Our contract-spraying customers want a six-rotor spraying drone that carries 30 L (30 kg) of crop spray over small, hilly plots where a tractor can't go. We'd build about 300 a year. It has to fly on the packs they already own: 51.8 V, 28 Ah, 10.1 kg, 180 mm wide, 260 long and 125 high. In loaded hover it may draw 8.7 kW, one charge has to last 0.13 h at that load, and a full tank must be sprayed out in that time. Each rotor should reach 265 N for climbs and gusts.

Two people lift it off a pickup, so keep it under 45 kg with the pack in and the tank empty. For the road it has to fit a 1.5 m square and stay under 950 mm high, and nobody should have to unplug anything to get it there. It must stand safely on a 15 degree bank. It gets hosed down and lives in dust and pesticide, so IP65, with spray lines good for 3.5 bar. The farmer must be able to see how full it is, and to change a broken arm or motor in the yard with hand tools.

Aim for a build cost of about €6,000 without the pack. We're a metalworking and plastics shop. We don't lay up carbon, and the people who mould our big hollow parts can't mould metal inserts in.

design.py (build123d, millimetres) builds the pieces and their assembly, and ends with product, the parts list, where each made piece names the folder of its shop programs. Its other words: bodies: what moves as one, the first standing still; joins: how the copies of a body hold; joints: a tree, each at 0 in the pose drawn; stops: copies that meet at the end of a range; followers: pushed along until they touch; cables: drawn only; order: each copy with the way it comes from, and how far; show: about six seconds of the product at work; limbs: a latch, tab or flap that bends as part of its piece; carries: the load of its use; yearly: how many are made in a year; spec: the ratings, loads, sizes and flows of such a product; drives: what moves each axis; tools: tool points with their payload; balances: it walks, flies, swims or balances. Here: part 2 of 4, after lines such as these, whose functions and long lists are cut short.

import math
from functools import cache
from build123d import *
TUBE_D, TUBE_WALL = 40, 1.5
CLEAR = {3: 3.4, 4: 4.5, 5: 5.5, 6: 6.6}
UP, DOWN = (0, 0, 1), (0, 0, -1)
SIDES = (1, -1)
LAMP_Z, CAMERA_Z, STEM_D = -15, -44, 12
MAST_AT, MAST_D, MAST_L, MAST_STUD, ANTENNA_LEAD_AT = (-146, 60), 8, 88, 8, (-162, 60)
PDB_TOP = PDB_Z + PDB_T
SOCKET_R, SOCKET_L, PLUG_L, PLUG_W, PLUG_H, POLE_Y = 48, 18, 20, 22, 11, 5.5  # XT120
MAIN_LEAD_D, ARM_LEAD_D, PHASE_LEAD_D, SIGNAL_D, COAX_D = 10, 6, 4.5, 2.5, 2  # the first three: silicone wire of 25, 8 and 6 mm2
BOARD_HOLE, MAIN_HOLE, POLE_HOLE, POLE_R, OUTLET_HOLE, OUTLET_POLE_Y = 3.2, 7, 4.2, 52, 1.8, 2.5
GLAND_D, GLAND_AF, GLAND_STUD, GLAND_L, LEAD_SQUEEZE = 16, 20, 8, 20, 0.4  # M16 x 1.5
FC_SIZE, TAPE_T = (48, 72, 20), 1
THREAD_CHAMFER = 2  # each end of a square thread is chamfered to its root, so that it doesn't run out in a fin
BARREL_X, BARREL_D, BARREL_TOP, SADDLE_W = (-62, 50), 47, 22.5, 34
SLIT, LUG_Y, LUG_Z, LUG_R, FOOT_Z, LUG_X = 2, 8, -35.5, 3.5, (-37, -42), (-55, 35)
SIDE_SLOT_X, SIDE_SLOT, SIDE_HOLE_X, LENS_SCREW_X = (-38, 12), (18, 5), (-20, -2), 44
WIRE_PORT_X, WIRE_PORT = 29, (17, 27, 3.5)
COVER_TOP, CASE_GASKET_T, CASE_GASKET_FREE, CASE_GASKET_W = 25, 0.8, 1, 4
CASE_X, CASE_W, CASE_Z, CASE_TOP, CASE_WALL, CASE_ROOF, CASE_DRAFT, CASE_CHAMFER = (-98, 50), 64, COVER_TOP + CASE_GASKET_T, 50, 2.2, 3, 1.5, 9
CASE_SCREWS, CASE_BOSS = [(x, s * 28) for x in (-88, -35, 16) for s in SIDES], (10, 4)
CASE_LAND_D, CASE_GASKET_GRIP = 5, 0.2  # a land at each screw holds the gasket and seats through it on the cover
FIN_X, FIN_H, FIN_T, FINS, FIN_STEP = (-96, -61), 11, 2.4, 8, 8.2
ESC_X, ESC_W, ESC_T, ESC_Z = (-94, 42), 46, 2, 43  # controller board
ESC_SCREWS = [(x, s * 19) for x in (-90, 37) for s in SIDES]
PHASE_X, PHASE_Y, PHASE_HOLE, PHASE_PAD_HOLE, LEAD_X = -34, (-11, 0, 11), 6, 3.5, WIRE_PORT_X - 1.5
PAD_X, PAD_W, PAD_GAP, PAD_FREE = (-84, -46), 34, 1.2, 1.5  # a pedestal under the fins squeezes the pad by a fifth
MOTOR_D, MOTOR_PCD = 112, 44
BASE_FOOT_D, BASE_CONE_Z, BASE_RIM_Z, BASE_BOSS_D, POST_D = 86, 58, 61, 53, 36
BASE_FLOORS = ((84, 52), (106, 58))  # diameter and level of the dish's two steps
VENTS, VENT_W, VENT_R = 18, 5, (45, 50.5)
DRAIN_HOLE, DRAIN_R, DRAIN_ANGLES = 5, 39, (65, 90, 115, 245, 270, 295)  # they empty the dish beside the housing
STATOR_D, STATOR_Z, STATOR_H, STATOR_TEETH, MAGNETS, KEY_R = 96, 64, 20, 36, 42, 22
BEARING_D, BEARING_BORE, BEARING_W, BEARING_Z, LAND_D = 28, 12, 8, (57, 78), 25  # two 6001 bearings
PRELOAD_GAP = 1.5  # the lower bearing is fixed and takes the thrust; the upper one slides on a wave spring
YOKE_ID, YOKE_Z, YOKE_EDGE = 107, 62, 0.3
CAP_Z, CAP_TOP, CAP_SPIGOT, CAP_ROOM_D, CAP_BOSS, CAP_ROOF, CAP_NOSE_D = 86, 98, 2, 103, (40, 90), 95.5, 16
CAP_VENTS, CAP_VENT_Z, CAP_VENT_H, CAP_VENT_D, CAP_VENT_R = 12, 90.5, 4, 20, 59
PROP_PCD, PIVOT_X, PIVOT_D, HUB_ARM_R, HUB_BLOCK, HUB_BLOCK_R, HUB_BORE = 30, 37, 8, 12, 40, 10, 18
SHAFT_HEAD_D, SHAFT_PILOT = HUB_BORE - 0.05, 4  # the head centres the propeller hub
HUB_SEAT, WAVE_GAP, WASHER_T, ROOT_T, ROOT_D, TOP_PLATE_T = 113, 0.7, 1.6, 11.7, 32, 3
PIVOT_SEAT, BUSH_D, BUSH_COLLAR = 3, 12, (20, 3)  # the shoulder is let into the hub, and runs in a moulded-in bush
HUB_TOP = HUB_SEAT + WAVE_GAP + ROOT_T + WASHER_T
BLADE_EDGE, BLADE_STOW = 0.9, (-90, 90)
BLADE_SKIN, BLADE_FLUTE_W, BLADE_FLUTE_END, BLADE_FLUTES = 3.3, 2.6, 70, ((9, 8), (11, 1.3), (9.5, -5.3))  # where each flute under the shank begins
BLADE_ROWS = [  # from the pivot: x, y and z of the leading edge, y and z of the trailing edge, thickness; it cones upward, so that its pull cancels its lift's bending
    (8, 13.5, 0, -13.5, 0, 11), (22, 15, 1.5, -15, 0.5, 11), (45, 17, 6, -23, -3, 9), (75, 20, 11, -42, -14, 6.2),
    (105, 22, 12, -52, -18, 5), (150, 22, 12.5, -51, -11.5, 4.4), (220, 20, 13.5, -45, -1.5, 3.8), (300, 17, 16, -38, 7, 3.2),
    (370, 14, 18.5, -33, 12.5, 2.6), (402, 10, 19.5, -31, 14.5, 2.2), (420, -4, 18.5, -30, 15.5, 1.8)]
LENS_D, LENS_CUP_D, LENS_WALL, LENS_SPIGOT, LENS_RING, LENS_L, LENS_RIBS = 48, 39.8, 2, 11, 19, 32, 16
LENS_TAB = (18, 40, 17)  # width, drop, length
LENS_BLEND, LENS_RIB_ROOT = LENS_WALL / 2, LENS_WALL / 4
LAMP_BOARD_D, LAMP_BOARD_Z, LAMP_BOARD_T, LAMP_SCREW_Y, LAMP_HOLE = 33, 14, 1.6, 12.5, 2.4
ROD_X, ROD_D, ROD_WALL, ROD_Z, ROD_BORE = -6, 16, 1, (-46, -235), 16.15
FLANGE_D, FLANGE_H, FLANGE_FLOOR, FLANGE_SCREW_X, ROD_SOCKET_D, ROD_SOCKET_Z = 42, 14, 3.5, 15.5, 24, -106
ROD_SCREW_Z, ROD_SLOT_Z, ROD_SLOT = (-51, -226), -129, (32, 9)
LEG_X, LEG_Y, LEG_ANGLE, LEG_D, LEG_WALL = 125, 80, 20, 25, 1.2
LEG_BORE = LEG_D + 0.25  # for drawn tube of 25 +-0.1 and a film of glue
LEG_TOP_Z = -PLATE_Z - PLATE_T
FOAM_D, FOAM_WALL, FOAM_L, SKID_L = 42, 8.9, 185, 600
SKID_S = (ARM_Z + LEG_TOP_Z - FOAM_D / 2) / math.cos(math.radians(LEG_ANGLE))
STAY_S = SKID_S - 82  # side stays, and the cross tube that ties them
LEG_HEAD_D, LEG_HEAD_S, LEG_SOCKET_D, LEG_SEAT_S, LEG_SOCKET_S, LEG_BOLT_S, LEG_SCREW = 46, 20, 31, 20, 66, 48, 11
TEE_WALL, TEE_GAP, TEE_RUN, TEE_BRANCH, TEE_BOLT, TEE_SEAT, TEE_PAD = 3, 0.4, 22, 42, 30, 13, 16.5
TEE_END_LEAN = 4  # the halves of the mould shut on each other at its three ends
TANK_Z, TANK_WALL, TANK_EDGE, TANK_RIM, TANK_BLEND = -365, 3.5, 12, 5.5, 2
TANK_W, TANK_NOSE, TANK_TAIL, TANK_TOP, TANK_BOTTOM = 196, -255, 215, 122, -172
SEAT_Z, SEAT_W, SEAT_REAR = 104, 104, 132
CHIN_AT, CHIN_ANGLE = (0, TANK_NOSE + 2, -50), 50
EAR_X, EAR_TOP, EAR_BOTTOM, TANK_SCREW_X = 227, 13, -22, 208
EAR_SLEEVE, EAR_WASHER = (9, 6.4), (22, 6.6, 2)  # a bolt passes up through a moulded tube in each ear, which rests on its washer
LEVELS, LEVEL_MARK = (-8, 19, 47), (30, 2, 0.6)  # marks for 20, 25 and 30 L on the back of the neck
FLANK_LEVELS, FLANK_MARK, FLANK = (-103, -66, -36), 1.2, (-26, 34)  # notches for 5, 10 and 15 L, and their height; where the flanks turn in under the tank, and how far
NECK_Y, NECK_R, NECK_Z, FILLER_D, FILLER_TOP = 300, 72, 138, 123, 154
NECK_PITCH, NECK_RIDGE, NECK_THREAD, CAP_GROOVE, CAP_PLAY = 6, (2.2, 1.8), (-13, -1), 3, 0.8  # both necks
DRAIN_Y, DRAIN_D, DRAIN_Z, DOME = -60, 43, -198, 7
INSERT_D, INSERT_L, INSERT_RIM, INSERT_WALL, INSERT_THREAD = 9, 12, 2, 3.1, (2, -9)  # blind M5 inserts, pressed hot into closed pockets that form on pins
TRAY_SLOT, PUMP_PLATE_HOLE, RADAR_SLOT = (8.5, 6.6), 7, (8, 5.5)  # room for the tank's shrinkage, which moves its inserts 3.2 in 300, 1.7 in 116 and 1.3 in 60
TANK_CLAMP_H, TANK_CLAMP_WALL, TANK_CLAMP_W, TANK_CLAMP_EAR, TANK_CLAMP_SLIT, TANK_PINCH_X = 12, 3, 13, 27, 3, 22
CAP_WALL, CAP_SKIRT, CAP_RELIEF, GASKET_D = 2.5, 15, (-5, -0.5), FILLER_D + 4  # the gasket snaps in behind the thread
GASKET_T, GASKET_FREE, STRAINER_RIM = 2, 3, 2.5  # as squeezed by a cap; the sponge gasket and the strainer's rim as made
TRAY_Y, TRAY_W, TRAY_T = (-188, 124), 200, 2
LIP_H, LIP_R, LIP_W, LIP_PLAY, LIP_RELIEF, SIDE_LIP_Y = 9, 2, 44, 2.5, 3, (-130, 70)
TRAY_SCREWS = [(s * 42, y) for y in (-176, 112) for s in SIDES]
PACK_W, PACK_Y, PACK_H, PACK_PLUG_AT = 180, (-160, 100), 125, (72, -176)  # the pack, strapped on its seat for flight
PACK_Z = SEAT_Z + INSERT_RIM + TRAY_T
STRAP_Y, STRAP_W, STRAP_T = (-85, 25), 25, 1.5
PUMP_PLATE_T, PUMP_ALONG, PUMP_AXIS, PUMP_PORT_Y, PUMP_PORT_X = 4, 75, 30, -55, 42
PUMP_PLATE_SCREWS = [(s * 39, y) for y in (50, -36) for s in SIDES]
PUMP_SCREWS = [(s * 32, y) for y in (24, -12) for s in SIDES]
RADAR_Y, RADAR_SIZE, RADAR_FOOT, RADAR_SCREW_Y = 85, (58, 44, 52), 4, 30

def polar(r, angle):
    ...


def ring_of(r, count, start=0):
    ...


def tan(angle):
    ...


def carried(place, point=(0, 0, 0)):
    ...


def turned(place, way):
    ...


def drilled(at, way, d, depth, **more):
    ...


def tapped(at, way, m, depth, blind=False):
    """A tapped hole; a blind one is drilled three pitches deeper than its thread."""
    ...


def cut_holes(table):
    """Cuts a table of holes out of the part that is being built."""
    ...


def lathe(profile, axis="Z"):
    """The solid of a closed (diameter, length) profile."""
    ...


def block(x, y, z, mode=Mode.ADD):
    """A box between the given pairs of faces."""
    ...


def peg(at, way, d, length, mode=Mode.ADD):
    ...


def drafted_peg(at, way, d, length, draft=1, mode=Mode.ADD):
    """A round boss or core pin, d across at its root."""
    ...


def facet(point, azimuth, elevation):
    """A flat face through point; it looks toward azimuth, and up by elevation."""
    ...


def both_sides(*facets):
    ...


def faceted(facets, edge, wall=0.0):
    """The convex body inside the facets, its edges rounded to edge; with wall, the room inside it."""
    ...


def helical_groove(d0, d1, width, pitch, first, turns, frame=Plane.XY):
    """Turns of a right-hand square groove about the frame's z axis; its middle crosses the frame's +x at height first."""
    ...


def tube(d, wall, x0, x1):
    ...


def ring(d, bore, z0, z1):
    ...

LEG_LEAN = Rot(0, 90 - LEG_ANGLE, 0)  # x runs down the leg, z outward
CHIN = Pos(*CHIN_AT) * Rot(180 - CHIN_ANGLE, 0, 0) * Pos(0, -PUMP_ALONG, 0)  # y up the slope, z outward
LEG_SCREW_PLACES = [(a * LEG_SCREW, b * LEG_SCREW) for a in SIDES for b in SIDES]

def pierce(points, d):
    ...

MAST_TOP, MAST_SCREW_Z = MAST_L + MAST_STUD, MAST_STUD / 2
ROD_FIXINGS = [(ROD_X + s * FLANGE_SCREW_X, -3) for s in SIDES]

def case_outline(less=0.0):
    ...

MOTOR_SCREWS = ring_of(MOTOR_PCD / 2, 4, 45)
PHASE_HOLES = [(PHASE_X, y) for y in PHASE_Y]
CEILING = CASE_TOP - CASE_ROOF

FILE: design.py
HOUSING_HOLES = [*(tapped((x, y, COVER_TOP), UP, 3, 9, blind=True) for x, y in CASE_SCREWS), *(tapped((x, y, ESC_Z), UP, 3, 3.8, blind=True) for x, y in ESC_SCREWS),
                 *(drilled((x, y, CASE_TOP), DOWN, CLEAR[4], 6) for x, y in MOTOR_SCREWS), *(drilled((x, y, CASE_TOP), DOWN, PHASE_HOLE, 6) for x, y in PHASE_HOLES)]


@cache
def housing_body():
    with BuildPart() as part:
        with BuildSketch(Plane.XY.offset(CASE_Z)):
            add(case_outline())
        extrude(amount=CASE_TOP - CASE_Z, taper=CASE_DRAFT)
        for x, y in CASE_SCREWS:
            drafted_peg((x, y, CASE_Z), UP, *CASE_BOSS, 5)
            drafted_peg((x, y, CASE_Z), DOWN, CASE_LAND_D, CASE_GASKET_T, 5)
        with BuildSketch(Plane.XY.offset(CASE_TOP)):
            with Locations((sum(FIN_X) / 2, 0)), GridLocations(1, FIN_STEP, 1, FINS):
                RectangleRounded(FIN_X[1] - FIN_X[0], FIN_T, 0.8)
        extrude(amount=FIN_H, taper=CASE_DRAFT)
    return part.part


def make_controller_housing(drill=True):
    with BuildPart() as room:
        with BuildSketch(Plane.XY.offset(CASE_Z)):
            add(case_outline(CASE_WALL))
        extrude(amount=CEILING - CASE_Z, taper=CASE_DRAFT)
        for x, y in CASE_SCREWS:
            drafted_peg((x, y, CEILING), DOWN, 8, CEILING - CASE_Z, mode=Mode.SUBTRACT)
        for x, y in ESC_SCREWS:
            drafted_peg((x, y, CEILING), DOWN, 6.5, CEILING - ESC_Z, 2, mode=Mode.SUBTRACT)
        with BuildSketch(Plane.XY.offset(CEILING)):
            with Locations((sum(PAD_X) / 2, 0)):
                RectangleRounded(PAD_X[1] - PAD_X[0] + 1, PAD_W + 1, 2.5)
        extrude(amount=ESC_Z + PAD_GAP - CEILING, taper=5, mode=Mode.SUBTRACT)
    with BuildPart() as part:
        add(housing_body())
        add(room.part, mode=Mode.SUBTRACT)
        cut_holes(HOUSING_HOLES if drill else [])
    return part.part


def make_controller_board():
    with BuildPart() as part:
        with BuildSketch():
            with Locations((sum(ESC_X) / 2, 0)):
                RectangleRounded(ESC_X[1] - ESC_X[0], ESC_W, 3)
            pierce(ESC_SCREWS, BOARD_HOLE)
            pierce([(LEAD_X, s * POLE_Y) for s in SIDES], POLE_HOLE)
            pierce(PHASE_HOLES, PHASE_PAD_HOLE)
        extrude(amount=ESC_T)
    return part.part


POST_TOP = BEARING_Z[1] + BEARING_W
BASE_OUTSIDE = [(BASE_FOOT_D, CASE_TOP), (MOTOR_D, BASE_CONE_Z), (MOTOR_D, BASE_RIM_Z), (BASE_BOSS_D, BASE_RIM_Z), (BASE_BOSS_D, STATOR_Z), (POST_D - 0.05, STATOR_Z), (POST_D - 0.05, POST_TOP - 1), (POST_D - 1, POST_TOP)]
SEAT_D, SLIDING_SEAT_D = BEARING_D - 0.01, BEARING_D + 0.01  # M6 and G6 for 6001 bearings
BASE_INSIDE = [(SEAT_D + 1, CASE_TOP), (SEAT_D, CASE_TOP + 0.5), (SEAT_D, BEARING_Z[0] + BEARING_W), (LAND_D, BEARING_Z[0] + BEARING_W),
               (LAND_D, BEARING_Z[1] - PRELOAD_GAP), (SLIDING_SEAT_D, BEARING_Z[1] - PRELOAD_GAP), (SLIDING_SEAT_D, POST_TOP - 0.5), (SLIDING_SEAT_D + 1, POST_TOP)]
BASE_HOLES = [*(tapped((x, y, CASE_TOP), UP, 4, 9, blind=True) for x, y in MOTOR_SCREWS), *(drilled((x, y, CASE_TOP), UP, PHASE_HOLE, 5) for x, y in PHASE_HOLES),
              drilled((KEY_R, 0, CASE_TOP), UP, 2.8, STATOR_Z - CASE_TOP + 4, ream=2.98), *(drilled((*polar(DRAIN_R, a), CASE_TOP), UP, DRAIN_HOLE, 5) for a in DRAIN_ANGLES)]


def make_motor_base():
    with BuildPart() as part:
        add(lathe(BASE_OUTSIDE + BASE_INSIDE[::-1]))
        for d, z in BASE_FLOORS:
            add(ring(d, BASE_BOSS_D, z, STATOR_Z), mode=Mode.SUBTRACT)
        with BuildSketch(Plane.XY.offset(CASE_TOP)):
            with PolarLocations(sum(VENT_R) / 2, VENTS):
                SlotCenterToCenter(VENT_R[1] - VENT_R[0] - 1, VENT_W)
        extrude(amount=BASE_RIM_Z - CASE_TOP, mode=Mode.SUBTRACT)
        cut_holes(BASE_HOLES)
    return part.part


CAP_OUTSIDE = [(YOKE_ID - 1, CAP_Z - CAP_SPIGOT), (YOKE_ID - 0.04, CAP_Z - CAP_SPIGOT + 0.5), (YOKE_ID - 0.04, CAP_Z), (MOTOR_D, CAP_Z), (MOTOR_D, CAP_TOP - 1.5), (MOTOR_D - 3, CAP_TOP)]
CAP_BORE = BEARING_BORE - 0.03
CAP_INSIDE = [(CAP_BORE, CAP_Z - CAP_SPIGOT), (CAP_BORE, CAP_ROOF - 0.7), (CAP_BORE + 1.4, CAP_ROOF), (HUB_BORE + 1, CAP_ROOF), (HUB_BORE + 1, CAP_TOP)]
PROP_SCREWS = ring_of(PROP_PCD / 2, 4, 45)
CAP_HOLES = [tapped((x, y, CAP_TOP), DOWN, 4, 10) for x, y in PROP_SCREWS]
CAP_POCKETS = ((0, CAP_Z), (CAP_NOSE_D, CAP_BOSS[1]), (CAP_BOSS[0], CAP_ROOF))  # inner diameter and level


def make_bell_cap():
    with BuildPart() as part:
        add(lathe(CAP_OUTSIDE + CAP_INSIDE[::-1]))
        for d, z in CAP_POCKETS:
            add(ring(CAP_ROOM_D, d, CAP_Z - CAP_SPIGOT, z), mode=Mode.SUBTRACT)
        with BuildSketch(Plane.XY.offset(CAP_VENT_Z)):
            with PolarLocations(CAP_VENT_R, CAP_VENTS):
                Circle(CAP_VENT_D / 2)
        extrude(amount=CAP_VENT_H, mode=Mode.SUBTRACT)
        cut_holes(CAP_HOLES)
    return part.part


def make_rotor_yoke():
    with BuildPart() as part:
        add(ring(MOTOR_D, YOKE_ID, YOKE_Z, CAP_Z))
        chamfer(part.edges().filter_by(GeomType.CIRCLE), YOKE_EDGE)
    return part.part


SHAFT_PROFILE = [(BEARING_BORE - 1, BEARING_Z[0] + 0.2), (BEARING_BORE, BEARING_Z[0] + 0.7), (BEARING_BORE, CAP_ROOF - 0.5), (BEARING_BORE + 1, CAP_ROOF), (SHAFT_HEAD_D, CAP_ROOF), (SHAFT_HEAD_D, CAP_TOP + SHAFT_PILOT)]
SHAFT_HOLES = [tapped((0, 0, SHAFT_PROFILE[0][1]), UP, 6, 13, blind=True)]


def make_motor_shaft():
    with BuildPart() as part:
        add(lathe([(0, SHAFT_PROFILE[0][1]), *SHAFT_PROFILE, (0, SHAFT_PROFILE[-1][1])]))
        cut_holes(SHAFT_HOLES)
    return part.part


SPACER_SIZE = (16, 12.2, BEARING_Z[0] + BEARING_W, BEARING_Z[1])


def make_bearing_spacer():
    return ring(*SPACER_SIZE)


def prop_outline():
    with BuildSketch() as outline:
        SlotCenterToCenter(2 * PIVOT_X, 2 * HUB_ARM_R)
        RectangleRounded(HUB_BLOCK, HUB_BLOCK, HUB_BLOCK_R)
        fillet(outline.vertices().filter_by(lambda v: abs(abs(v.Y) - HUB_ARM_R) < 0.01 and abs(v.X) < PIVOT_X - 1), 5.5)
    return outline.sketch


PIVOTS = [(s * PIVOT_X, 0) for s in SIDES]
PROP_HUB_HOLES = [*(tapped((x, y, HUB_SEAT), DOWN, 6, HUB_SEAT - CAP_TOP + 2) for x, y in PIVOTS), *(drilled((x, y, HUB_SEAT), DOWN, PIVOT_D, PIVOT_SEAT) for x, y in PIVOTS),
                  *(drilled((x, y, HUB_TOP), DOWN, CLEAR[4], HUB_TOP - CAP_TOP + 2) for x, y in PROP_SCREWS),
                  drilled((0, 0, HUB_TOP), DOWN, HUB_BORE, HUB_TOP - CAP_TOP + 2)]


def make_propeller_hub():
    with BuildPart() as part:
        with BuildSketch(Plane.XY.offset(CAP_TOP)):
            add(prop_outline())
        extrude(amount=HUB_SEAT - CAP_TOP)
        with BuildSketch(Plane.XY.offset(HUB_SEAT)):
            RectangleRounded(HUB_BLOCK, HUB_BLOCK, HUB_BLOCK_R)
        extrude(amount=HUB_TOP - HUB_SEAT)
        cut_holes(PROP_HUB_HOLES)
    return part.part


TOP_PLATE_HOLES = [drilled((x, y, TOP_PLATE_T), DOWN, PIVOT_D - 0.2, TOP_PLATE_T + 5, ream=PIVOT_D + 0.03) for x, y in PIVOTS]


def make_propeller_plate(drill=True):
    with BuildPart() as part:
        with BuildSketch():
            add(prop_outline())
            pierce(PROP_SCREWS, CLEAR[4])
            pierce([(0, 0)], HUB_BORE)
        extrude(amount=TOP_PLATE_T)
        cut_holes(TOP_PLATE_HOLES if drill else [])
    return part.part


def blade_stations(hand):
    """The rows at even steps, each as x and the points (y, z, half thickness) of its camber line."""
    curves = [Edge.make_spline([(r[0], r[i], r[j]) for r in BLADE_ROWS], parameters=[float(r[0]) for r in BLADE_ROWS]) for i, j in ((1, 2), (3, 4), (5, 5))]
    first, last, stations = BLADE_ROWS[0][0], BLADE_ROWS[-1][0], []
    for k in range(27):
        x = first + (last - first) * k / 26
        lead, trail, thick = (Vector(c.geom_adaptor().Value(x)) for c in curves)
        arch = 0.04 * (lead.Y - trail.Y) * min(k / 4, 1)
        line = [(hand * (lead.Y + (trail.Y - lead.Y) * u), lead.Z + (trail.Z - lead.Z) * u + arch * 4 * u * (1 - u), BLADE_EDGE / 2 + (thick.Y - BLADE_EDGE) / 2 * full)
                for u, full in ((0, 0), (0.06, 0.5), (0.18, 0.88), (0.35, 1), (0.55, 0.87), (0.78, 0.5), (1, 0))]
        stations.append((x, line))
    return stations


def skin(x, line, side):
    return Edge.make_spline([(x, y, z + side * t) for y, z, t in line], parameters=[0, 0.1, 0.22, 0.38, 0.57, 0.79, 1])


def blade(hand):
    """A twisted blade of a 36 inch propeller; hand 1 turns anticlockwise seen from above."""
    sections = []
    for x, line in blade_stations(hand):
        top, under = skin(x, line, 1), skin(x, line, -1)
        sections.append(Wire([top, Edge.make_line(top @ 1, under @ 1), under, Edge.make_line(under @ 0, top @ 0)]))
    aerofoil = Solid.make_loft(sections)
    with BuildPart() as flutes:  # narrow, and along the pull: they keep the shank from sinking, and take a seventh of its section
        with BuildSketch(Plane.XY.offset(-16)):
            for x, y in BLADE_FLUTES:
                with Locations(((x + BLADE_FLUTE_END) / 2, hand * y)):
                    SlotOverall(BLADE_FLUTE_END - x, BLADE_FLUTE_W)
        extrude(amount=26, taper=1)
        add(aerofoil.moved(Pos(0, 0, -BLADE_SKIN)), mode=Mode.INTERSECT)
    with BuildPart() as part:  # the eye is solid round its bush: it bears 4 kN of pull at top speed
        add(aerofoil)
        for s in SIDES:
            drafted_peg((0, 0, 0), (0, 0, s), ROOT_D, ROOT_T / 2)
        add(flutes.part, mode=Mode.SUBTRACT)
        add(lathe([(0, -ROOT_T / 2), *BUSH_OUTSIDE, (0, ROOT_T / 2)]), mode=Mode.SUBTRACT)
    return part.part


BUSH_HALF = [(BUSH_COLLAR[0], BUSH_COLLAR[1] / 2), (BUSH_D, BUSH_COLLAR[1] / 2), (BUSH_D, ROOT_T / 2)]
BUSH_OUTSIDE, BUSH_BORE = [(d, -z) for d, z in BUSH_HALF[::-1]] + BUSH_HALF, PIVOT_D + 0.03


def make_blade_bush():
    """Its collar keys it in the blade's eye."""
    return lathe([(BUSH_BORE, -ROOT_T / 2), *BUSH_OUTSIDE, (BUSH_BORE, ROOT_T / 2)])


def make_blade_ccw():
    return blade(1)


def make_blade_cw():
    return blade(-1)


LENS_HOLES = [drilled((0, s * LENS_CUP_D / 2, LENS_SCREW_X - BARREL_X[1]), (0, -s, 0), 3.2, 5) for s in SIDES]
LAMP_SCREWS = [(0, s * LAMP_SCREW_Y) for s in SIDES]


def lens_cup(wall=0.0):
    r = LENS_CUP_D / 2 - wall
    back = [(0, -LENS_SPIGOT), (r + (0.15 if wall else -0.15), -LENS_SPIGOT), (r, 0), (r - 0.4, LENS_RING + 2)]
    with BuildPart() as part:
        with BuildSketch(Plane.XZ) as section:
            with BuildLine():
                Polyline((2, LENS_L - wall), (0, LENS_L - wall), *back)
                ThreePointArc(back[-1], (r * 0.66, LENS_L - 3.4 - wall * 0.85), (2, LENS_L - wall))
            make_face()
            if wall:
                fillet(section.vertices().sort_by_distance(back[-1])[0], LENS_BLEND)
        revolve(axis=Axis.Z)
    return part.part


def make_lens(drill=True):
    w, drop, length = LENS_TAB
    with BuildPart() as pocket:
        with BuildSketch():
            with Locations(((drop + LENS_CUP_D / 2 - LENS_WALL + 0.6) / 2, 0)):
                RectangleRounded(drop - LENS_CUP_D / 2 - LENS_WALL - 0.6, w - 2 * LENS_WALL, 1.5)
        extrude(amount=length - LENS_WALL, taper=1)
        fillet(pocket.edges().group_by(Axis.Z)[-1], LENS_BLEND)
    with BuildPart() as room:
        add(lens_cup(LENS_WALL))
        for x, y in LAMP_SCREWS:
            drafted_peg((x, y, LENS_L), DOWN, 5.4, LENS_L - LAMP_BOARD_Z - LAMP_BOARD_T, mode=Mode.SUBTRACT)
            fillet(room.edges(Select.NEW), LENS_RIB_ROOT)
    with BuildPart() as flanged:
        add(lens_cup())
        drafted_peg((0, 0, 0), UP, LENS_D, LENS_WALL)
        fillet(flanged.edges().filter_by(GeomType.CIRCLE).filter_by(lambda e: -1 < e.center().Z < LENS_WALL + 1 and e.radius < LENS_CUP_D / 2 + 1), LENS_RIB_ROOT)
    with BuildPart() as part:
        add(lens_cup())
        split(bisect_by=Plane.XY, keep=Keep.TOP)
        with BuildSketch():
            with Locations((drop / 2, 0)):
                RectangleRounded(drop, w, 3)
        extrude(amount=length, taper=1)
        fillet(part.edges(Select.NEW).filter_by(lambda e: e.center().Z > 1), LENS_BLEND)
        with BuildSketch() as ribbed:
            Circle(LENS_CUP_D / 2 - 0.1)
            with PolarLocations(LENS_D / 2 - 3.1, LENS_RIBS - 3, start_angle=720 / LENS_RIBS, angular_range=360 * (LENS_RIBS - 3) / LENS_RIBS):
                RectangleRounded(6, 2.4, 0.8)
            fillet(ribbed.vertices().group_by(SortBy.DISTANCE)[0].filter_by(lambda v: v.X < LENS_CUP_D / 2 - 1), LENS_RIB_ROOT)
        extrude(amount=LENS_RING, taper=1)
        add(flanged.part)
        add([pocket.part, room.part], mode=Mode.SUBTRACT)
        for x, y in LAMP_SCREWS:
            drafted_peg((x, y, LAMP_BOARD_Z + LAMP_BOARD_T), UP, 1.8, 7, 0.5, Mode.SUBTRACT)
        cut_holes(LENS_HOLES if drill else [])
    return part.part


def make_lamp_board():
    with BuildPart() as part:
        with BuildSketch():
            Circle(LAMP_BOARD_D / 2)
            pierce(LAMP_SCREWS, LAMP_HOLE)
        extrude(amount=LAMP_BOARD_T)
    return part.part


# ================================================================ drop rod
ROD_SOCKET_OUTSIDE = [(ROD_SOCKET_D - 2, ROD_SOCKET_Z), (ROD_SOCKET_D, ROD_SOCKET_Z + 1), (ROD_SOCKET_D, FOOT_Z[1] - FLANGE_H), (FLANGE_D - 2, FOOT_Z[1] - FLANGE_H), (FLANGE_D, FOOT_Z[1] - FLANGE_H + 1), (FLANGE_D, FOOT_Z[1])]
ROD_SOCKET_INSIDE = [(ROD_BORE + 1, ROD_SOCKET_Z), (ROD_BORE, ROD_SOCKET_Z + 0.5), (ROD_BORE, ROD_Z[0]), (10, ROD_Z[0]), (10, FOOT_Z[1])]
FLANGE_SCREWS = [(x - ROD_X, y) for x, y in ROD_FIXINGS]
FLANGE_SEAT_D = 6.2
ROD_SOCKET_HOLES = [*(drilled((x, y, FOOT_Z[1]), DOWN, CLEAR[3], 6) for x, y in FLANGE_SCREWS), drilled((0, FLANGE_D / 2, ROD_SCREW_Z[0]), (0, -1, 0), CLEAR[3], 5, blind=True),
                    tapped((0, FLANGE_D / 2 - 5, ROD_SCREW_Z[0]), (0, -1, 0), 3, 9.5)]
ROD_HOLES = [drilled((0, ROD_D / 2, z), (0, -1, 0), 3.2, 4) for z in ROD_SCREW_Z]


def make_rod_socket():
    with BuildPart() as part:
        add(lathe(ROD_SOCKET_OUTSIDE + ROD_SOCKET_INSIDE[::-1]))
        for x, y in FLANGE_SCREWS:
            peg((x, y, FOOT_Z[1] - FLANGE_FLOOR), DOWN, FLANGE_SEAT_D, FLANGE_H, Mode.SUBTRACT)
        cut_holes(ROD_SOCKET_HOLES)
    return part.part


def make_drop_rod():
    with BuildPart() as part:
        add(ring(ROD_D, ROD_D - 2 * ROD_WALL, ROD_Z[1], ROD_Z[0]))
        with BuildSketch(Plane.YZ):
            with Locations((0, ROD_SLOT_Z)):
                SlotOverall(*ROD_SLOT, rotation=90)
        extrude(amount=-ROD_D, mode=Mode.SUBTRACT)
        cut_holes(ROD_HOLES)
    return part.part


# ================================================================ landing gear
def crosswise(x, y=0, d=LEG_D):
    return drilled((x, y, d / 2), DOWN, 4.2, d + 3)


LEG_SOCKET_OUTSIDE = [(LEG_SOCKET_D - 2, LEG_SOCKET_S), (LEG_SOCKET_D, LEG_SOCKET_S - 1), (LEG_SOCKET_D, LEG_HEAD_S + 10), (LEG_HEAD_D, LEG_HEAD_S), (LEG_HEAD_D, -9)]
LEG_SOCKET_INSIDE = [(LEG_D + 1.6, LEG_SOCKET_S), (LEG_BORE, LEG_SOCKET_S - 0.7), (LEG_BORE, LEG_SEAT_S), (0, LEG_SEAT_S)]
UPRIGHT = LEG_LEAN.inverse()  # the lower plate, seen from a leg
LEG_SOCKET_HOLES = [*(tapped(carried(UPRIGHT, (x, y, 0)), turned(UPRIGHT, DOWN), 4, 10.5, blind=True) for x, y in LEG_SCREW_PLACES), crosswise(LEG_BOLT_S, 0, LEG_SOCKET_D)]


def make_leg_socket():
    with BuildPart() as part:
        add(lathe([*LEG_SOCKET_OUTSIDE, (0, LEG_SOCKET_OUTSIDE[-1][1]), *LEG_SOCKET_INSIDE[::-1]], "X"))
        split(bisect_by=Plane(UPRIGHT), keep=Keep.BOTTOM)
        cut_holes(LEG_SOCKET_HOLES)
    return part.part

LEG_SPAN, SKID_SPAN, STAY_SPAN = (LEG_SEAT_S, SKID_S - TEE_SEAT), (-SKID_L / 2, SKID_L / 2), (TEE_SEAT - LEG_Y, LEG_Y - TEE_SEAT)
LEG_HOLES = [crosswise(s) for s in (LEG_BOLT_S, STAY_S, SKID_S - TEE_BOLT)]
SKID_HOLES = [crosswise(s * LEG_Y) for s in SIDES]
STAY_AT = carried(Pos(LEG_X, 0, LEG_TOP_Z) * LEG_LEAN, (STAY_S, 0, 0))
CROSS_TEE = Pos(STAY_AT) * Rot(0, 0, 90)
ON_STAY = (Pos(LEG_X, 0, LEG_TOP_Z) * LEG_LEAN * Pos(STAY_S, 0, 0) * Rot(0, 0, 90)).inverse() * CROSS_TEE  # the middle tee, seen from its stay
STAY_HOLES = [*(crosswise(s * (LEG_Y - TEE_BOLT)) for s in SIDES), drilled(carried(ON_STAY, (0, 0, LEG_D / 2)), turned(ON_STAY, DOWN), 4.2, LEG_D + 3)]
CROSS_SPAN, CROSS_HOLES = (TEE_SEAT - STAY_AT.X, STAY_AT.X - TEE_SEAT), [crosswise(s * (STAY_AT.X - TEE_BOLT)) for s in SIDES]


def gear_tube(span, table):
    with BuildPart() as part:
        add(tube(LEG_D, LEG_WALL, *span))
        cut_holes(table)
    return part.part


def make_leg():
    return gear_tube(LEG_SPAN, LEG_HOLES)


def make_skid():
    return gear_tube(SKID_SPAN, SKID_HOLES)


def make_side_stay():
    return gear_tube(STAY_SPAN, STAY_HOLES)


def make_cross_tube():
    return gear_tube(CROSS_SPAN, CROSS_HOLES)


TEE_BOLTS = [(0, 0), (0, TEE_BOLT)]


def tee_body(d):
    with BuildPart() as part:
        peg((-TEE_RUN - 5, 0, 0), (1, 0, 0), d, 2 * TEE_RUN + 10)
        peg((0, 0 if d > LEG_D else LEG_D / 4, 0), (0, 1, 0), d - (0.6 if d > LEG_D else 0), TEE_BRANCH + 5)
    return part.part


@cache
def tee_outside():
    with BuildPart() as part:
        add(tee_body(LEG_D + 2 * TEE_WALL))
        for x, y in TEE_BOLTS:
            drafted_peg((x, y, 10), UP, 11, TEE_PAD - 10, 5)
        with BuildSketch(Plane.XY.offset(TEE_GAP)):
            with Locations((0, (TEE_BRANCH - TEE_RUN) / 2)):
                Rectangle(2 * TEE_RUN, TEE_BRANCH + TEE_RUN)
        extrude(amount=20, taper=TEE_END_LEAN, mode=Mode.INTERSECT)
    return part.part


def make_tee_half():
    """Two halves are bolted through both tubes, and close on them across a gap."""
    with BuildPart() as part:
        add(tee_outside())
        add(tee_body(LEG_D), mode=Mode.SUBTRACT)
        for x, y in TEE_BOLTS:
            peg((x, y, 0), UP, CLEAR[4], 20, Mode.SUBTRACT)
    return part.part


def make_skid_sleeve():
    return tube(FOAM_D, FOAM_WALL, 0, FOAM_L)


CLAMP_DROP = LEG_TOP_Z - (TANK_Z + EAR_TOP + TANK_CLAMP_H / 2)  # from the lower plate to the clamp's middle
TANK_CLAMP_AT = (CLAMP_DROP * tan(LEG_ANGLE), 0, -CLAMP_DROP)
TANK_CLAMP_TAB = TANK_SCREW_X - LEG_X - TANK_CLAMP_AT[0]
TANK_CLAMP_HOLES = [tapped((TANK_CLAMP_TAB, 0, TANK_CLAMP_H / 2), DOWN, 6, TANK_CLAMP_H + 2), drilled((TANK_PINCH_X, TANK_CLAMP_W / 2, 0), (0, -1, 0), CLEAR[3], 6),
                    tapped((TANK_PINCH_X, -TANK_CLAMP_W / 2, 0), (0, 1, 0), 3, 6.1)]


def tank_clamp_outline():
    """An eye round the leaning leg, with a tab toward the tank (-x) and pinch ears away from it."""
    tip = TANK_CLAMP_TAB - TANK_CLAMP_W / 2
    with BuildSketch() as outline:
        SlotCenterToCenter(5, LEG_D + 2 * TANK_CLAMP_WALL)
        with Locations(((tip + TANK_CLAMP_EAR) / 2, 0)):
            RectangleRounded(TANK_CLAMP_EAR - tip, TANK_CLAMP_W, 2)
        fillet(outline.vertices().filter_by(lambda v: abs(abs(v.Y) - TANK_CLAMP_W / 2) < 0.01 and abs(v.X) < TANK_PINCH_X), 3.5)
    return outline.sketch


def make_tank_clamp():
    with BuildPart() as part:
        extrude(tank_clamp_outline(), amount=TANK_CLAMP_H / 2, both=True)
        peg(carried(LEG_LEAN, (-30, 0, 0)), turned(LEG_LEAN, (1, 0, 0)), LEG_D, 60, Mode.SUBTRACT)
        block((0, TANK_CLAMP_EAR), (-TANK_CLAMP_SLIT / 2, TANK_CLAMP_SLIT / 2), (-TANK_CLAMP_H, TANK_CLAMP_H), Mode.SUBTRACT)
        cut_holes(TANK_CLAMP_HOLES)
    return part.part


# ================================================================ tank
def belt(point, azimuth):
    """Two faces that meet on the belt line and lean away from it."""
    return [facet(point, azimuth, s * 2.3) for s in SIDES]


@cache
def tank_body(wall=0.0):
    """The tank as moulded, with both necks still closed; with wall, the room in it."""
    under_neck = facet((0, NECK_Y + NECK_R, -25), 90, -52)
    hull = [*belt((0, TANK_NOSE, 0), 270), *belt((0, TANK_TAIL, 0), 90), facet((0, 0, TANK_TOP), 0, 90), facet((0, 0, TANK_BOTTOM), 0, -90),
            facet(CHIN_AT, 270, CHIN_ANGLE - 90), facet((0, TANK_TAIL, -62), 90, -36), facet((0, TANK_TAIL, 80), 90, 40),
            *both_sides(*belt((TANK_W, 0, 0), 0), facet((TANK_W, 0, 36), 0, 30), facet((TANK_W, 0, FLANK[0]), 0, -FLANK[1]), facet((45, 0, TANK_BOTTOM), 0, -73),
                        *belt((138, TANK_NOSE, 0), 330), *belt((125, TANK_TAIL, 0), 40), facet((140, -225, 62), 322, 33), facet((132, -245, -50), 325, -36))]
    seat = [facet((0, 0, SEAT_Z), 0, -90), facet((0, SEAT_REAR, SEAT_Z), 90, -35), *both_sides(facet((SEAT_W + 4, 0, SEAT_Z), 0, -30)), facet((0, -400, 0), 270, 0), facet((0, 0, 300), 0, 90)]
    brow = [facet((0, TANK_NOSE + 20, 3), 90, -29), facet((0, 0, 3), 0, -90), *both_sides(facet((300, 0, 0), 0, 0)), facet((0, -400, 0), 270, 0), facet((0, 0, 300), 0, 90)]
    panels = [[facet((0, TANK_NOSE + back, 3), 270, lean), facet((0, 0, top), 0, 90), *both_sides(facet((half, 0, 0), 0, 3)), facet((0, -150, 0), 90, 0), facet((0, TANK_NOSE + back, -6), 270, -30), facet((0, 0, -40), 0, -90)]
              for back, lean, top, half in ((8, 23, SEAT_Z + 9, 68), (14, 10, 23, 130))]
    web = [*both_sides(*belt((62, 0, 0), 0)), facet((0, 0, TANK_TOP - 10), 0, 90), facet((0, NECK_Y, 0), 90, 0), facet((0, 150, 0), 270, 0), facet(under_neck[0] + Vector(0, 0, 6), 90, -52), facet((0, 0, -140), 0, -90)]
    ears = [[facet((0, 0, EAR_TOP), 0, 90), *belt((s * EAR_X, 0, 0), out), facet((0, 0, EAR_BOTTOM), 0, -90), *belt((0, y + 22, 0), 90), *belt((0, y - 22, 0), 270), facet((s * (TANK_W - 30), 0, 0), out + 180, 0)]
            for s, out in ((1, 0), (-1, 180)) for y in (LEG_Y, -LEG_Y)]
    r, lean = NECK_R - wall, tan(1.5)
    with BuildPart() as neck:
        add(lathe([(0, -180), (2 * (r - 180 * lean), -180), (2 * r, 0), (2 * (r - NECK_Z * lean), NECK_Z - 6 - 0.41 * wall), (FILLER_D - 2 * wall, NECK_Z - 0.41 * wall), (FILLER_D - 2 * wall, FILLER_TOP + DOME - wall), (0, FILLER_TOP + DOME - wall)]).moved(Pos(0, NECK_Y, 0)))
        split(bisect_by=Plane(origin=under_neck[0] - under_neck[1] * wall, z_dir=under_neck[1]), keep=Keep.BOTTOM)
        fillet(neck.faces().filter_by(GeomType.PLANE).sort_by(Axis.Z)[0].edges(), TANK_EDGE - wall)
    with BuildPart() as drain:
        peg((0, DRAIN_Y, DRAIN_Z - DOME + wall), UP, DRAIN_D - 2 * wall, 50)
    with BuildPart() as part:
        add(faceted(hull, TANK_EDGE, wall))
        add(faceted(brow, 3, -wall), mode=Mode.SUBTRACT)
        fillet(part.edges(Select.NEW), TANK_RIM - wall)
        for lobe in (*(faceted(facets, 7, wall) for facets in panels + ears), faceted(web, TANK_EDGE, wall), neck.part, drain.part):
            add(lobe)
            fillet(part.edges(Select.NEW), TANK_BLEND + wall)
        add(faceted(seat, 6, -wall), mode=Mode.SUBTRACT)
        fillet(part.edges(Select.NEW), TANK_RIM - wall)
    return part.part


EARS = [Rot(0, 0, a) * Pos(TANK_SCREW_X, s * LEG_Y, 0) for a in (0, 180) for s in SIDES]
RADAR = Pos(0, RADAR_Y, TANK_BOTTOM) * Rot(180, 0, 0)
RADAR_SCREWS = [(0, s * RADAR_SCREW_Y) for s in SIDES]
TANK_INSERTS = [*(Pos(x, y, SEAT_Z) for x, y in TRAY_SCREWS), *(CHIN * Pos(x, y, 0) for x, y in PUMP_PLATE_SCREWS), *(RADAR * Pos(x, y, 0) for x, y in RADAR_SCREWS)]
INSERT_BODY = [(INSERT_D, 0), *[(2 * r, INSERT_D / 2 - INSERT_L + z) for r, z in (polar(INSERT_D / 2, -a) for a in range(0, 90, 15))], (0, -INSERT_L)]  # round-ended


def ear_tube(wall=0.0):
    """The two tapered pins that meet in an ear; with wall, the tube that forms round them."""
    d, foot = EAR_SLEEVE[0] + 0.2 + 2 * wall, 0.6 + wall / 5
    ends = [[(d + 0.4, z - s * (wall + foot)), (d + 0.4 + 2 * foot, z - s * (wall - 0.3)), (0, z - s * (wall - 0.3))] for z, s in ((EAR_BOTTOM, -1), (EAR_TOP, 1))]
    return lathe([*ends[0][::-1], (d, 0), *ends[1]])


def insert_boss():
    """The closed boss that forms over the pin of an insert's pocket; the wall is a little thinner there."""
    with BuildPart() as part:
        d, end = INSERT_D + 2 * INSERT_WALL, -INSERT_L - INSERT_WALL
        add(lathe([(0, 0), (d + 2.4, 0), (d + 2.4, 0.3 - TANK_WALL), (d, -1.5 - TANK_WALL), (d, end), (0, end)]))
        fillet(part.edges().sort_by(Axis.Z)[0], d / 2 - 0.5)
    return part.part


@cache
def tank_room():
    with BuildPart() as part:
        add(tank_body(TANK_WALL))
        add([ear * ear_tube(TANK_WALL) for ear in EARS] + [at * insert_boss() for at in TANK_INSERTS], mode=Mode.SUBTRACT)
    return part.part


FILLER_MOUTH, DRAIN_MOUTH = FILLER_D - 2 * TANK_WALL - 6, DRAIN_D - 2 * TANK_WALL


FILLER, DRAIN = Pos(0, NECK_Y, FILLER_TOP), Pos(0, DRAIN_Y, DRAIN_Z) * Rot(180, 0, 0)  # z = 0 on the rim, +z outward
CAP_START = -16.6  # where the middle of a cap's groove crosses +x


@cache
def tank_outside():
    """The body with a coarse thread on each neck, its level marks, the tubes through its ears and the pockets of its inserts."""
    width, high = NECK_RIDGE
    with BuildPart() as part:
        add(tank_body())
        add([ear * ear_tube() for ear in EARS] + [at * lathe([(0, 1), (INSERT_D, 1), *INSERT_BODY[1:]]) for at in TANK_INSERTS], mode=Mode.SUBTRACT)
        for z in LEVELS:
            (long, tall, deep), r = LEVEL_MARK, NECK_R - abs(z) * tan(1.5)
            with BuildPart(mode=Mode.SUBTRACT):
                add(ring(2 * r + 4, 2 * (r - deep), z - tall / 2, z + tall / 2).moved(Pos(0, NECK_Y, 0)))
                block((-long / 2, long / 2), (NECK_Y, NECK_Y + 2 * r), (z - tall, z + tall), Mode.INTERSECT)
        for z in FLANK_LEVELS:  # open downward, the way the mould leaves
            x, half = TANK_W + (z - FLANK_MARK / 2 - FLANK[0]) * tan(FLANK[1]), LEVEL_MARK[0] / 2
            for s in SIDES:
                block((s * x, s * (x + 5)), (-half, half), (z - 2 * FLANK_MARK, z + FLANK_MARK / 2), Mode.SUBTRACT)
        for neck, d in ((FILLER, FILLER_D), (DRAIN, DRAIN_D)):
            with BuildPart(mode=Mode.PRIVATE) as ridge:
                add(ring(d + 2 * high, d - 2, *NECK_THREAD))
                for turn in helical_groove(d - 1, d + 2 * high + 1, NECK_PITCH - width, NECK_PITCH, CAP_START + GASKET_T - NECK_PITCH / 2 - (CAP_GROOVE - width) / 2 + 0.02, 4):
                    add(turn, mode=Mode.SUBTRACT, clean=False)
            add(neck * ridge.part, clean=False)
    return part.part


def make_tank():
    with BuildPart() as part:
        add(tank_outside())
        add(tank_room(), mode=Mode.SUBTRACT)
        split(bisect_by=Plane.XY.offset(FILLER_TOP), keep=Keep.BOTTOM)
        split(bisect_by=Plane.XY.offset(DRAIN_Z), keep=Keep.TOP)
    return part.part


def cap_thread(d):
    """The diameters at crest and root in the cap for a neck of diameter d."""
    return d + CAP_PLAY, d + 2 * NECK_RIDGE[1] + CAP_PLAY


def screw_cap(d, ribs, rib_h, cut):
    """A ribbed cap for a neck of diameter d; z = 0 is the face that bears on its gasket."""
    crest, root = cap_thread(d)
    with BuildPart() as part:
        drafted_peg((0, 0, -CAP_SKIRT), UP, root + 2 * CAP_WALL, CAP_SKIRT + CAP_WALL)
        with BuildSketch(Plane.XY.offset(-CAP_SKIRT)):
            with PolarLocations(root / 2 + CAP_WALL + rib_h / 2 - 0.8, ribs):
                RectangleRounded(rib_h + 2, 2.6, 1)
        extrude(amount=CAP_SKIRT + CAP_WALL - 1, taper=1)
        drafted_peg((0, 0, -CAP_SKIRT), UP, crest + 2 * CAP_SKIRT * tan(0.55), CAP_SKIRT, 0.55, Mode.SUBTRACT)
        drafted_peg((0, 0, -CAP_SKIRT), UP, root + 0.2, THREAD_CHAMFER + 0.2, 45, Mode.SUBTRACT)
        if cut:
            low, high = CAP_RELIEF
            add(lathe([(0, high), (root + 0.2, high), (root + 0.2, low), (root + 0.2 - 2 * THREAD_CHAMFER, low - THREAD_CHAMFER), (0, low - THREAD_CHAMFER)]), mode=Mode.SUBTRACT)
            for turn in helical_groove(crest - 1, root, CAP_GROOVE, NECK_PITCH, CAP_START, 3):
                add(turn.split(Plane.XY.offset(high - 1), Keep.BOTTOM), mode=Mode.SUBTRACT, clean=False)
    return part.part


def make_filler_cap(cut=True):
    with BuildPart() as part:
        add(screw_cap(FILLER_D, 36, 4, cut))
        with BuildSketch(Plane.XY.offset(CAP_WALL)):
            with PolarLocations(FILLER_D / 4 + 4, 6):
                RectangleRounded(FILLER_D / 2 - 16, 2, 0.8)
        extrude(amount=1.5, taper=3)
        drafted_peg((0, 0, CAP_WALL), UP, 18, 3, 5)
        drafted_peg((0, 0, 0), UP, 13, 3, 5, Mode.SUBTRACT)
        peg((0, 0, 0), UP, 1.5, 10, Mode.SUBTRACT)  # vent
    return part.part


PORT_D, PORT_PITCH, PORT_H = 13.16, 1.337, 8  # G1/4
PORT_HOLES = [drilled((0, 0, PORT_H), DOWN, 11.8, PORT_H + 6, tap=PORT_D, pitch=PORT_PITCH, tap_depth=PORT_H + 3)]


def make_outlet_cap(cut=True):
    with BuildPart() as part:
        add(screw_cap(DRAIN_D, 16, 3, cut))
        drafted_peg((0, 0, CAP_WALL), UP, 19.5, PORT_H - CAP_WALL)
        drafted_peg((0, 0, PORT_H), DOWN, 11.4, PORT_H, mode=Mode.SUBTRACT)
        cut_holes(PORT_HOLES if cut else [])
    return part.part


def make_filler_gasket():
    return ring(GASKET_D, FILLER_MOUTH, 0, GASKET_FREE)


LIPS = [*(Rot(0, 0, a) * Pos(PACK_W / 2 + LIP_PLAY - LIP_R, (1 - a / 90) * y) for a in (0, 180) for y in SIDE_LIP_Y),
        Pos(0, PACK_Y[0] - LIP_PLAY + LIP_R) * Rot(0, 0, 270), Pos(0, PACK_Y[1] + LIP_PLAY - LIP_R) * Rot(0, 0, 90)]  # where each bend begins; x points outward


def tray_floor():
    """The flat of the tray, notched for its six lips."""
    with BuildSketch() as floor:
        with Locations((0, sum(TRAY_Y) / 2)):
            RectangleRounded(TRAY_W, TRAY_Y[1] - TRAY_Y[0], 12)
        with Locations(*TRAY_SCREWS):
            SlotOverall(*TRAY_SLOT, rotation=90, mode=Mode.SUBTRACT)
        with Locations(*[(s * (PACK_W + STRAP_T) / 2, y) for s in SIDES for y in STRAP_Y]):
            SlotOverall(STRAP_W + 6, 4, rotation=90, mode=Mode.SUBTRACT)
        for s in SIDES:
            with Locations((s * 42, sum(PACK_Y) / 2)), GridLocations(1, 24, 1, 9):
                SlotOverall(68, 11, rotation=s * 30, mode=Mode.SUBTRACT)
        with Locations(*LIPS):
            Rectangle(40, LIP_W + LIP_RELIEF, align=(Align.MIN, Align.CENTER), mode=Mode.SUBTRACT)
            with Locations(*[(18, s * (LIP_W + LIP_RELIEF) / 2) for s in SIDES]):
                SlotOverall(44, LIP_RELIEF, mode=Mode.SUBTRACT)
    return floor.sketch


def make_battery_tray():
    """Lips on all four sides locate the pack; the straps only hold it down."""
    with BuildPart() as lip:
        with BuildSketch(Plane.XZ):
            with Locations((0, TRAY_T + LIP_R)):
                Circle(TRAY_T + LIP_R)
                Circle(LIP_R, mode=Mode.SUBTRACT)
                Rectangle(20, 20, align=(Align.MIN, Align.MAX), mode=Mode.INTERSECT)
            with Locations((LIP_R, TRAY_T + LIP_R)):
                Rectangle(TRAY_T, LIP_H - LIP_R, align=(Align.MIN, Align.MIN))
        extrude(amount=LIP_W / 2, both=True)
    with BuildPart() as part:
        extrude(tray_floor(), amount=TRAY_T)
        with Locations(*LIPS):
            add(lip.part)
    return part.part


PUMP_PLATE_HOLES = [tapped((x, y, PUMP_PLATE_T), DOWN, 4, PUMP_PLATE_T + 2) for x, y in PUMP_SCREWS]


def make_pump_plate(drill=True):
    (x, top), (_, bottom) = PUMP_PLATE_SCREWS[0], PUMP_PLATE_SCREWS[-1]
    with BuildPart() as part:
        with BuildSketch():
            with Locations((0, (top + bottom) / 2)):
                RectangleRounded(2 * x + 16, top - bottom + 16, 8)
            with Locations((0, top + 6), (0, bottom - 6)):
                RectangleRounded(48, 48, 8, mode=Mode.SUBTRACT)
            pierce(PUMP_PLATE_SCREWS, PUMP_PLATE_HOLE)
        extrude(amount=PUMP_PLATE_T)
        cut_holes(PUMP_PLATE_HOLES if drill else [])
    return part.part


# ================================================================ bought parts
BUTTON_HEADS = {3: (5.7, 1.65, 2), 4: (7.6, 2.2, 2.5), 5: (9.5, 2.75, 3), 6: (10.5, 3.3, 4)}  # diameter, height, key
CAP_HEADS = {3: (5.5, 3, 2.5), 4: (7, 4, 3), 5: (8.5, 5, 4), 6: (10, 6, 5)}


def key_socket(top, across, depth):
    with BuildSketch(Plane.XY.offset(top)) as key:
        RegularPolygon(across / 2, 6, major_radius=False)
    extrude(key.sketch, amount=-depth, mode=Mode.SUBTRACT)


def shank(d, length):
    return [(0, -length), (0.77 * d, -length), (d, 0.12 * d - length), (d, 0)]


@cache
def button_screw(d, length):
    head, high, key = BUTTON_HEADS[d]
    with BuildPart() as part:
        add(lathe([*shank(d, length), (head, 0), (head, 0.25 * high), (0.55 * head, high), (0, high)]))
        key_socket(high, key, 0.55 * high)
    return part.part


@cache
def cap_screw(d, length):
    head, high, key = CAP_HEADS[d]
    with BuildPart() as part:
        add(lathe([*shank(d, length), (head, 0), (head, high), (0, high)]))
        key_socket(high, key, 0.55 * high)
    return part.part


def set_screw(d, length):
    with BuildPart() as part:
        add(lathe([*shank(d, length), (0, 0)]))
        key_socket(0, d / 2, 1.5)
    return part.part


def tapping_screw():
    return lathe([(0, -6.5), (0.4, -6.5), (2.2, -4.7), (2.2, 0), (4.2, 0), (4.2, 1), (2.8, 1.8), (0, 1.8)])


def hex_nut(d, across, high, collar=0.0):
    with BuildPart() as part:
        with BuildSketch():
            RegularPolygon(across / 2, 6, major_radius=False)
        extrude(amount=high)
        if collar:
            peg((0, 0, high), UP, across - 0.6, collar)
        peg((0, 0, 0), UP, d, high + collar, Mode.SUBTRACT)
    return part.part


def dowel(d, length):
    return lathe([(0, 0), (0.8 * d, 0), (d, 0.1 * d), (d, length - 0.1 * d), (0.8 * d, length), (0, length)])


def shoulder_screw():
    with BuildPart() as part:
        add(lathe([(0, -11), (4.8, -11), (6, -10.4), (6, -2.6), (4.6, -2.6), (4.6, 0), (PIVOT_D - 0.02, 0), (PIVOT_D - 0.02, 20), (13, 20), (13, 25.5), (0, 25.5)]))
        key_socket(25.5, 4, 3.3)
    return part.part


def wave_spring(od, bore, t, gap):
    high = gap + 0.2
    crest = [(x * od / 28, (high - t) / 2 * (1 + math.cos(math.pi * x * od / 7 / (od + bore))) - 0.1) for x in range(-16, 17)]
    with BuildPart() as part:
        with BuildSketch(Plane.XZ):
            with BuildLine():
                under, over = Spline(*crest), Spline(*[(x, z + t) for x, z in crest])
                Line(under @ 0, over @ 0)
                Line(under @ 1, over @ 1)
            make_face()
        extrude(amount=od, both=True)
        add(ring(od, bore, -1, gap + 1), mode=Mode.INTERSECT)
    return part.part


def stator():
    """The lamination stack with its teeth, and the ring of windings at each end."""
    with BuildPart() as part:
        with BuildSketch(Plane.XY.offset(STATOR_Z)):
            Circle(STATOR_D / 2)
            with PolarLocations(STATOR_D / 2, STATOR_TEETH):
                Rectangle(5, 2, mode=Mode.SUBTRACT)
            pierce([(0, 0)], POST_D)
            pierce([(KEY_R, 0)], 3.05)
        extrude(amount=STATOR_H)
        add(ring(STATOR_D - 6, 58, STATOR_Z - 4, STATOR_Z + STATOR_H + 4))
    return part.part


def magnet_ring():
    with BuildPart() as part:
        with BuildSketch(Plane.XY.offset(STATOR_Z)):
            Circle(YOKE_ID / 2 - 0.03)
            pierce([(0, 0)], STATOR_D + 1)
            with PolarLocations(STATOR_D / 2, MAGNETS):
                Rectangle(8, 1.2, mode=Mode.SUBTRACT)
        extrude(amount=STATOR_H - 0.2)
    return part.part


def slab(x, y, z, r=2.0):
    """A case with rounded upright edges, standing on z = 0."""
    with BuildPart() as part:
        with BuildSketch():
            RectangleRounded(x, y, r)
        extrude(amount=z)
    return part.part


PLUG_TIGHT, HOSE_TIGHT, SEAL_T, SEAL_SQUEEZE = 0.05, 0.2, 1, 0.2


def power_socket(length, w, h):
    """A keyed shell that lies on z = 0 and opens toward +x, where it ends at x = 0."""
    with BuildPart() as part:
        block((-length, 0), (-w / 2, w / 2), (0, h))
        add(plug_tongue(w - PLUG_TIGHT, h), mode=Mode.SUBTRACT)
    return part.part


def plug_tongue(w, h):
    with BuildPart() as part:
        with BuildSketch(Plane.YZ):
            a, z0, z1, key = w / 2 - 1.2, 1.2, h - 1.2, h / 5
            Polygon((-a, z0), (a - key, z0), (a, z0 + key), (a, z1 - key), (a - key, z1), (-a, z1), align=None)
        extrude(amount=-8)
    return part.part


def power_plug(length, w, h):
    with BuildPart() as part:
        block((0, length), (-w / 2, w / 2), (0, h))
        chamfer(part.edges().filter_by(Axis.X), 1)
        add(plug_tongue(w, h))
    return part.part


SMALL_PLUG, MAIN_PLUG, SIGNAL_PLUG, POD_PLUG, LAMP_PLUG = (10, 11, 6), (28, 36, 17), (12, 8, 4), (18, 23, 13), (9, 8, 6)
POD_FLANGE, PORT_LIP = 1.5, 1.5
POD_SOCKET_L = ESC_Z - ESC_T - COVER_TOP - PORT_LIP - POD_FLANGE
BOOT_L = 22
FC_Z = PDB_TOP + 3
ROTOR_PORTS = [Rot(0, 0, a) * Pos(FC_SIZE[0] / 2, y, 12) for a, y in ((0, 0), (0, 20), (180, -20), (180, 0), (180, 20), (0, -20))]
END_PORTS = {"pump": (270, -15), "meter": (270, -5), "receiver": (270, 5), "CAN": (270, 15), "power": (90, -12), "antenna": (90, 12)}
SIGNAL_PORTS = ROTOR_PORTS + [Rot(0, 0, a) * Pos(FC_SIZE[1] / 2, y, 12) for a, y in END_PORTS.values()]
POD_PORT = Pos(WIRE_PORT_X - POD_PLUG[2] / 2, 0, ESC_Z - ESC_T - POD_SOCKET_L) * Rot(0, 90, 0)
LAMP_PORT = Pos(-LAMP_PLUG[2] / 2, 0, LAMP_BOARD_Z - LAMP_PLUG[0]) * Rot(0, 90, 0)


def pod_plug():
    """It stands on its flange in the port seal, and the drive plugs onto it."""
    length, w, h = POD_PLUG
    with BuildPart() as part:
        add(power_plug(*POD_PLUG))
        block((0, POD_FLANGE), (-w / 2 - 3, w / 2 + 3), (-3, h + 3))
    return part.part


def flight_controller():
    with BuildPart() as part:
        add(slab(*FC_SIZE, 4))
        chamfer(part.edges().group_by(Axis.Z)[-1], 1.5)
        for port in SIGNAL_PORTS:
            with Locations(port):
                Box(10, SIGNAL_PLUG[1] - PLUG_TIGHT, SIGNAL_PLUG[2], mode=Mode.SUBTRACT)
    return part.part


def plug_boot():
    with BuildPart() as part:
        for x, w, h in ((MAIN_PLUG[0], MAIN_PLUG[1], MAIN_PLUG[2]), (MAIN_PLUG[0] + BOOT_L, 2 * MAIN_LEAD_D + 4, MAIN_LEAD_D + 3)):
            with BuildSketch(Plane.YZ.offset(x)):
                with Locations((0, MAIN_PLUG[2] / 2)):
                    RectangleRounded(w, h, 3)
        loft()
    return part.part


PACK_PORT = Pos(PACK_PLUG_AT[0], PACK_PLUG_AT[1] + MAIN_PLUG[2] / 2, PACK_Z + 12) * Rot(0, -90, 0) * Rot(90, 0, 0)


def battery():
    """A cased pack with screwed end caps and sunk side panels; its front has two grips, a charge gauge with its button, and the socket on a shelf."""
    (y0, y1), w = PACK_Y, PACK_W / 2
    with BuildPart() as part:
        block((-w, w), PACK_Y, (PACK_Z, PACK_Z + PACK_H))
        fillet(part.edges().filter_by(Axis.Y), 6)
        for y in (y0 + 22, y1 - 22):
            for s in SIDES:
                block((s * (w - 1), s * w), (y - 1, y + 1), (PACK_Z, PACK_Z + PACK_H), Mode.SUBTRACT)
        with BuildSketch(Plane.XZ.offset(-y0)):
            with Locations((-10, PACK_Z + PACK_H / 2)), GridLocations(1, 66, 1, 2):
                RectangleRounded(72, 32, 8)
        extrude(amount=-4, mode=Mode.SUBTRACT)
        with BuildSketch(Plane.XZ.offset(-y0)):
            with Locations((-58, PACK_Z + PACK_H / 2)):
                RectangleRounded(8, 36, 2)
                with Locations((-17, 0)):
                    Circle(7)
            with Locations((0, PACK_Z + PACK_H / 2)), GridLocations(PACK_W - 40, PACK_H - 20, 2, 2):
                Circle(3)
        extrude(amount=-1.5, mode=Mode.SUBTRACT)
        for s in SIDES:
            with BuildSketch(Plane.YZ.offset(s * w)):
                with Locations(((y0 + y1) / 2, PACK_Z + PACK_H / 2)):
                    RectangleRounded(y1 - y0 - 70, PACK_H - 40, 8)
            extrude(amount=0.8, both=True, mode=Mode.SUBTRACT)
        block((PACK_PLUG_AT[0] - 18, PACK_PLUG_AT[0] + 18), (PACK_PLUG_AT[1] - 10, y0), (PACK_Z + 2, PACK_Z + 12))
        add(plug_tongue(MAIN_PLUG[1] - PLUG_TIGHT, MAIN_PLUG[2]).moved(PACK_PORT), mode=Mode.SUBTRACT)
    return part.part


def battery_strap():
    with BuildPart() as part:
        with BuildSketch(Plane.XZ):
            with Locations((0, (PACK_H - TRAY_T) / 2)):
                RectangleRounded(PACK_W + 2 * STRAP_T, PACK_H + TRAY_T + 2 * STRAP_T, STRAP_T + 0.2)
                Rectangle(PACK_W, PACK_H + TRAY_T, mode=Mode.SUBTRACT)
        extrude(amount=STRAP_W / 2, both=True)
    return part.part


def nose_lamp():
    with BuildPart() as part:
        add(slab(25, 25, 5, 6))
        peg((0, 0, 0), DOWN, STEM_D, 12)
        add(ring(18, 8, 3.5, 5), mode=Mode.SUBTRACT)
    return part.part


def camera():
    return lathe([(0, -12), (STEM_D, -12), (STEM_D, 0), (21, 0), (21, 7), (18, 10), (12, 10), (12, 8.5), (7, 9.6), (0, 10)])


def antenna():
    """Its socket slips over the mast, and is screwed to it across."""
    with BuildPart() as part:
        add(lathe([(MAST_D + 0.1, 0), (14, 0), (14, 8), (16, 9), (58, 9), (62, 12), (61, 15), (52, 18.5), (26, 20), (0, 20.3), (0, MAST_STUD), (MAST_D + 0.1, MAST_STUD)]))
        cut_holes([drilled((0, 7, MAST_SCREW_Z), (0, -1, 0), 3.1, 4)])
    return part.part


def lead_bush():
    bore, top = PHASE_LEAD_D - LEAD_SQUEEZE, BASE_FLOORS[0][1] + 5
    return lathe([(bore, CEILING - 1), (PHASE_HOLE + 2.4, CEILING - 1), (PHASE_HOLE + 2.4, CEILING), (PHASE_HOLE + 0.15, CEILING), (PHASE_HOLE + 0.15, top), (bore, top)])


ARM_LEADS = ((POLE_Y, 4, ARM_LEAD_D), (-POLE_Y, 4, ARM_LEAD_D), (0, 10, SIGNAL_D))  # y, z and diameter


def lead_grip():
    """A foam plug a finger deep in each end of an arm: it is slit to take the leads from the side, holds them, and keeps spray out of hub and pod."""
    with BuildPart() as part:
        with BuildSketch(Plane.YZ):
            Circle(TUBE_D / 2 - TUBE_WALL + 0.6)
            for y, z, d in ARM_LEADS:
                pierce([(y, z)], d)
                with Locations(Pos(y, z) * Rot(0, 0, math.degrees(math.atan2(z, y)))):
                    Rectangle(TUBE_D, 0.2, align=(Align.MIN, Align.CENTER), mode=Mode.SUBTRACT)
        extrude(amount=5, both=True)
    return part.part


def port_seal():
    """Closes the controller cover round the pod plug."""
    with BuildPart() as part:
        for z, high, more in ((BARREL_TOP, COVER_TOP - BARREL_TOP, 1.2), (COVER_TOP, PORT_LIP, 3)):
            with BuildSketch(Plane.XY.offset(z)):
                with Locations((WIRE_PORT_X, 0)):
                    RectangleRounded(WIRE_PORT[0] + more, WIRE_PORT[1] + more, WIRE_PORT[2] + more / 2)
                    RectangleRounded(POD_PLUG[2] - LEAD_SQUEEZE, POD_PLUG[1] - LEAD_SQUEEZE, 1.6, mode=Mode.SUBTRACT)
            extrude(amount=high)
    return part.part
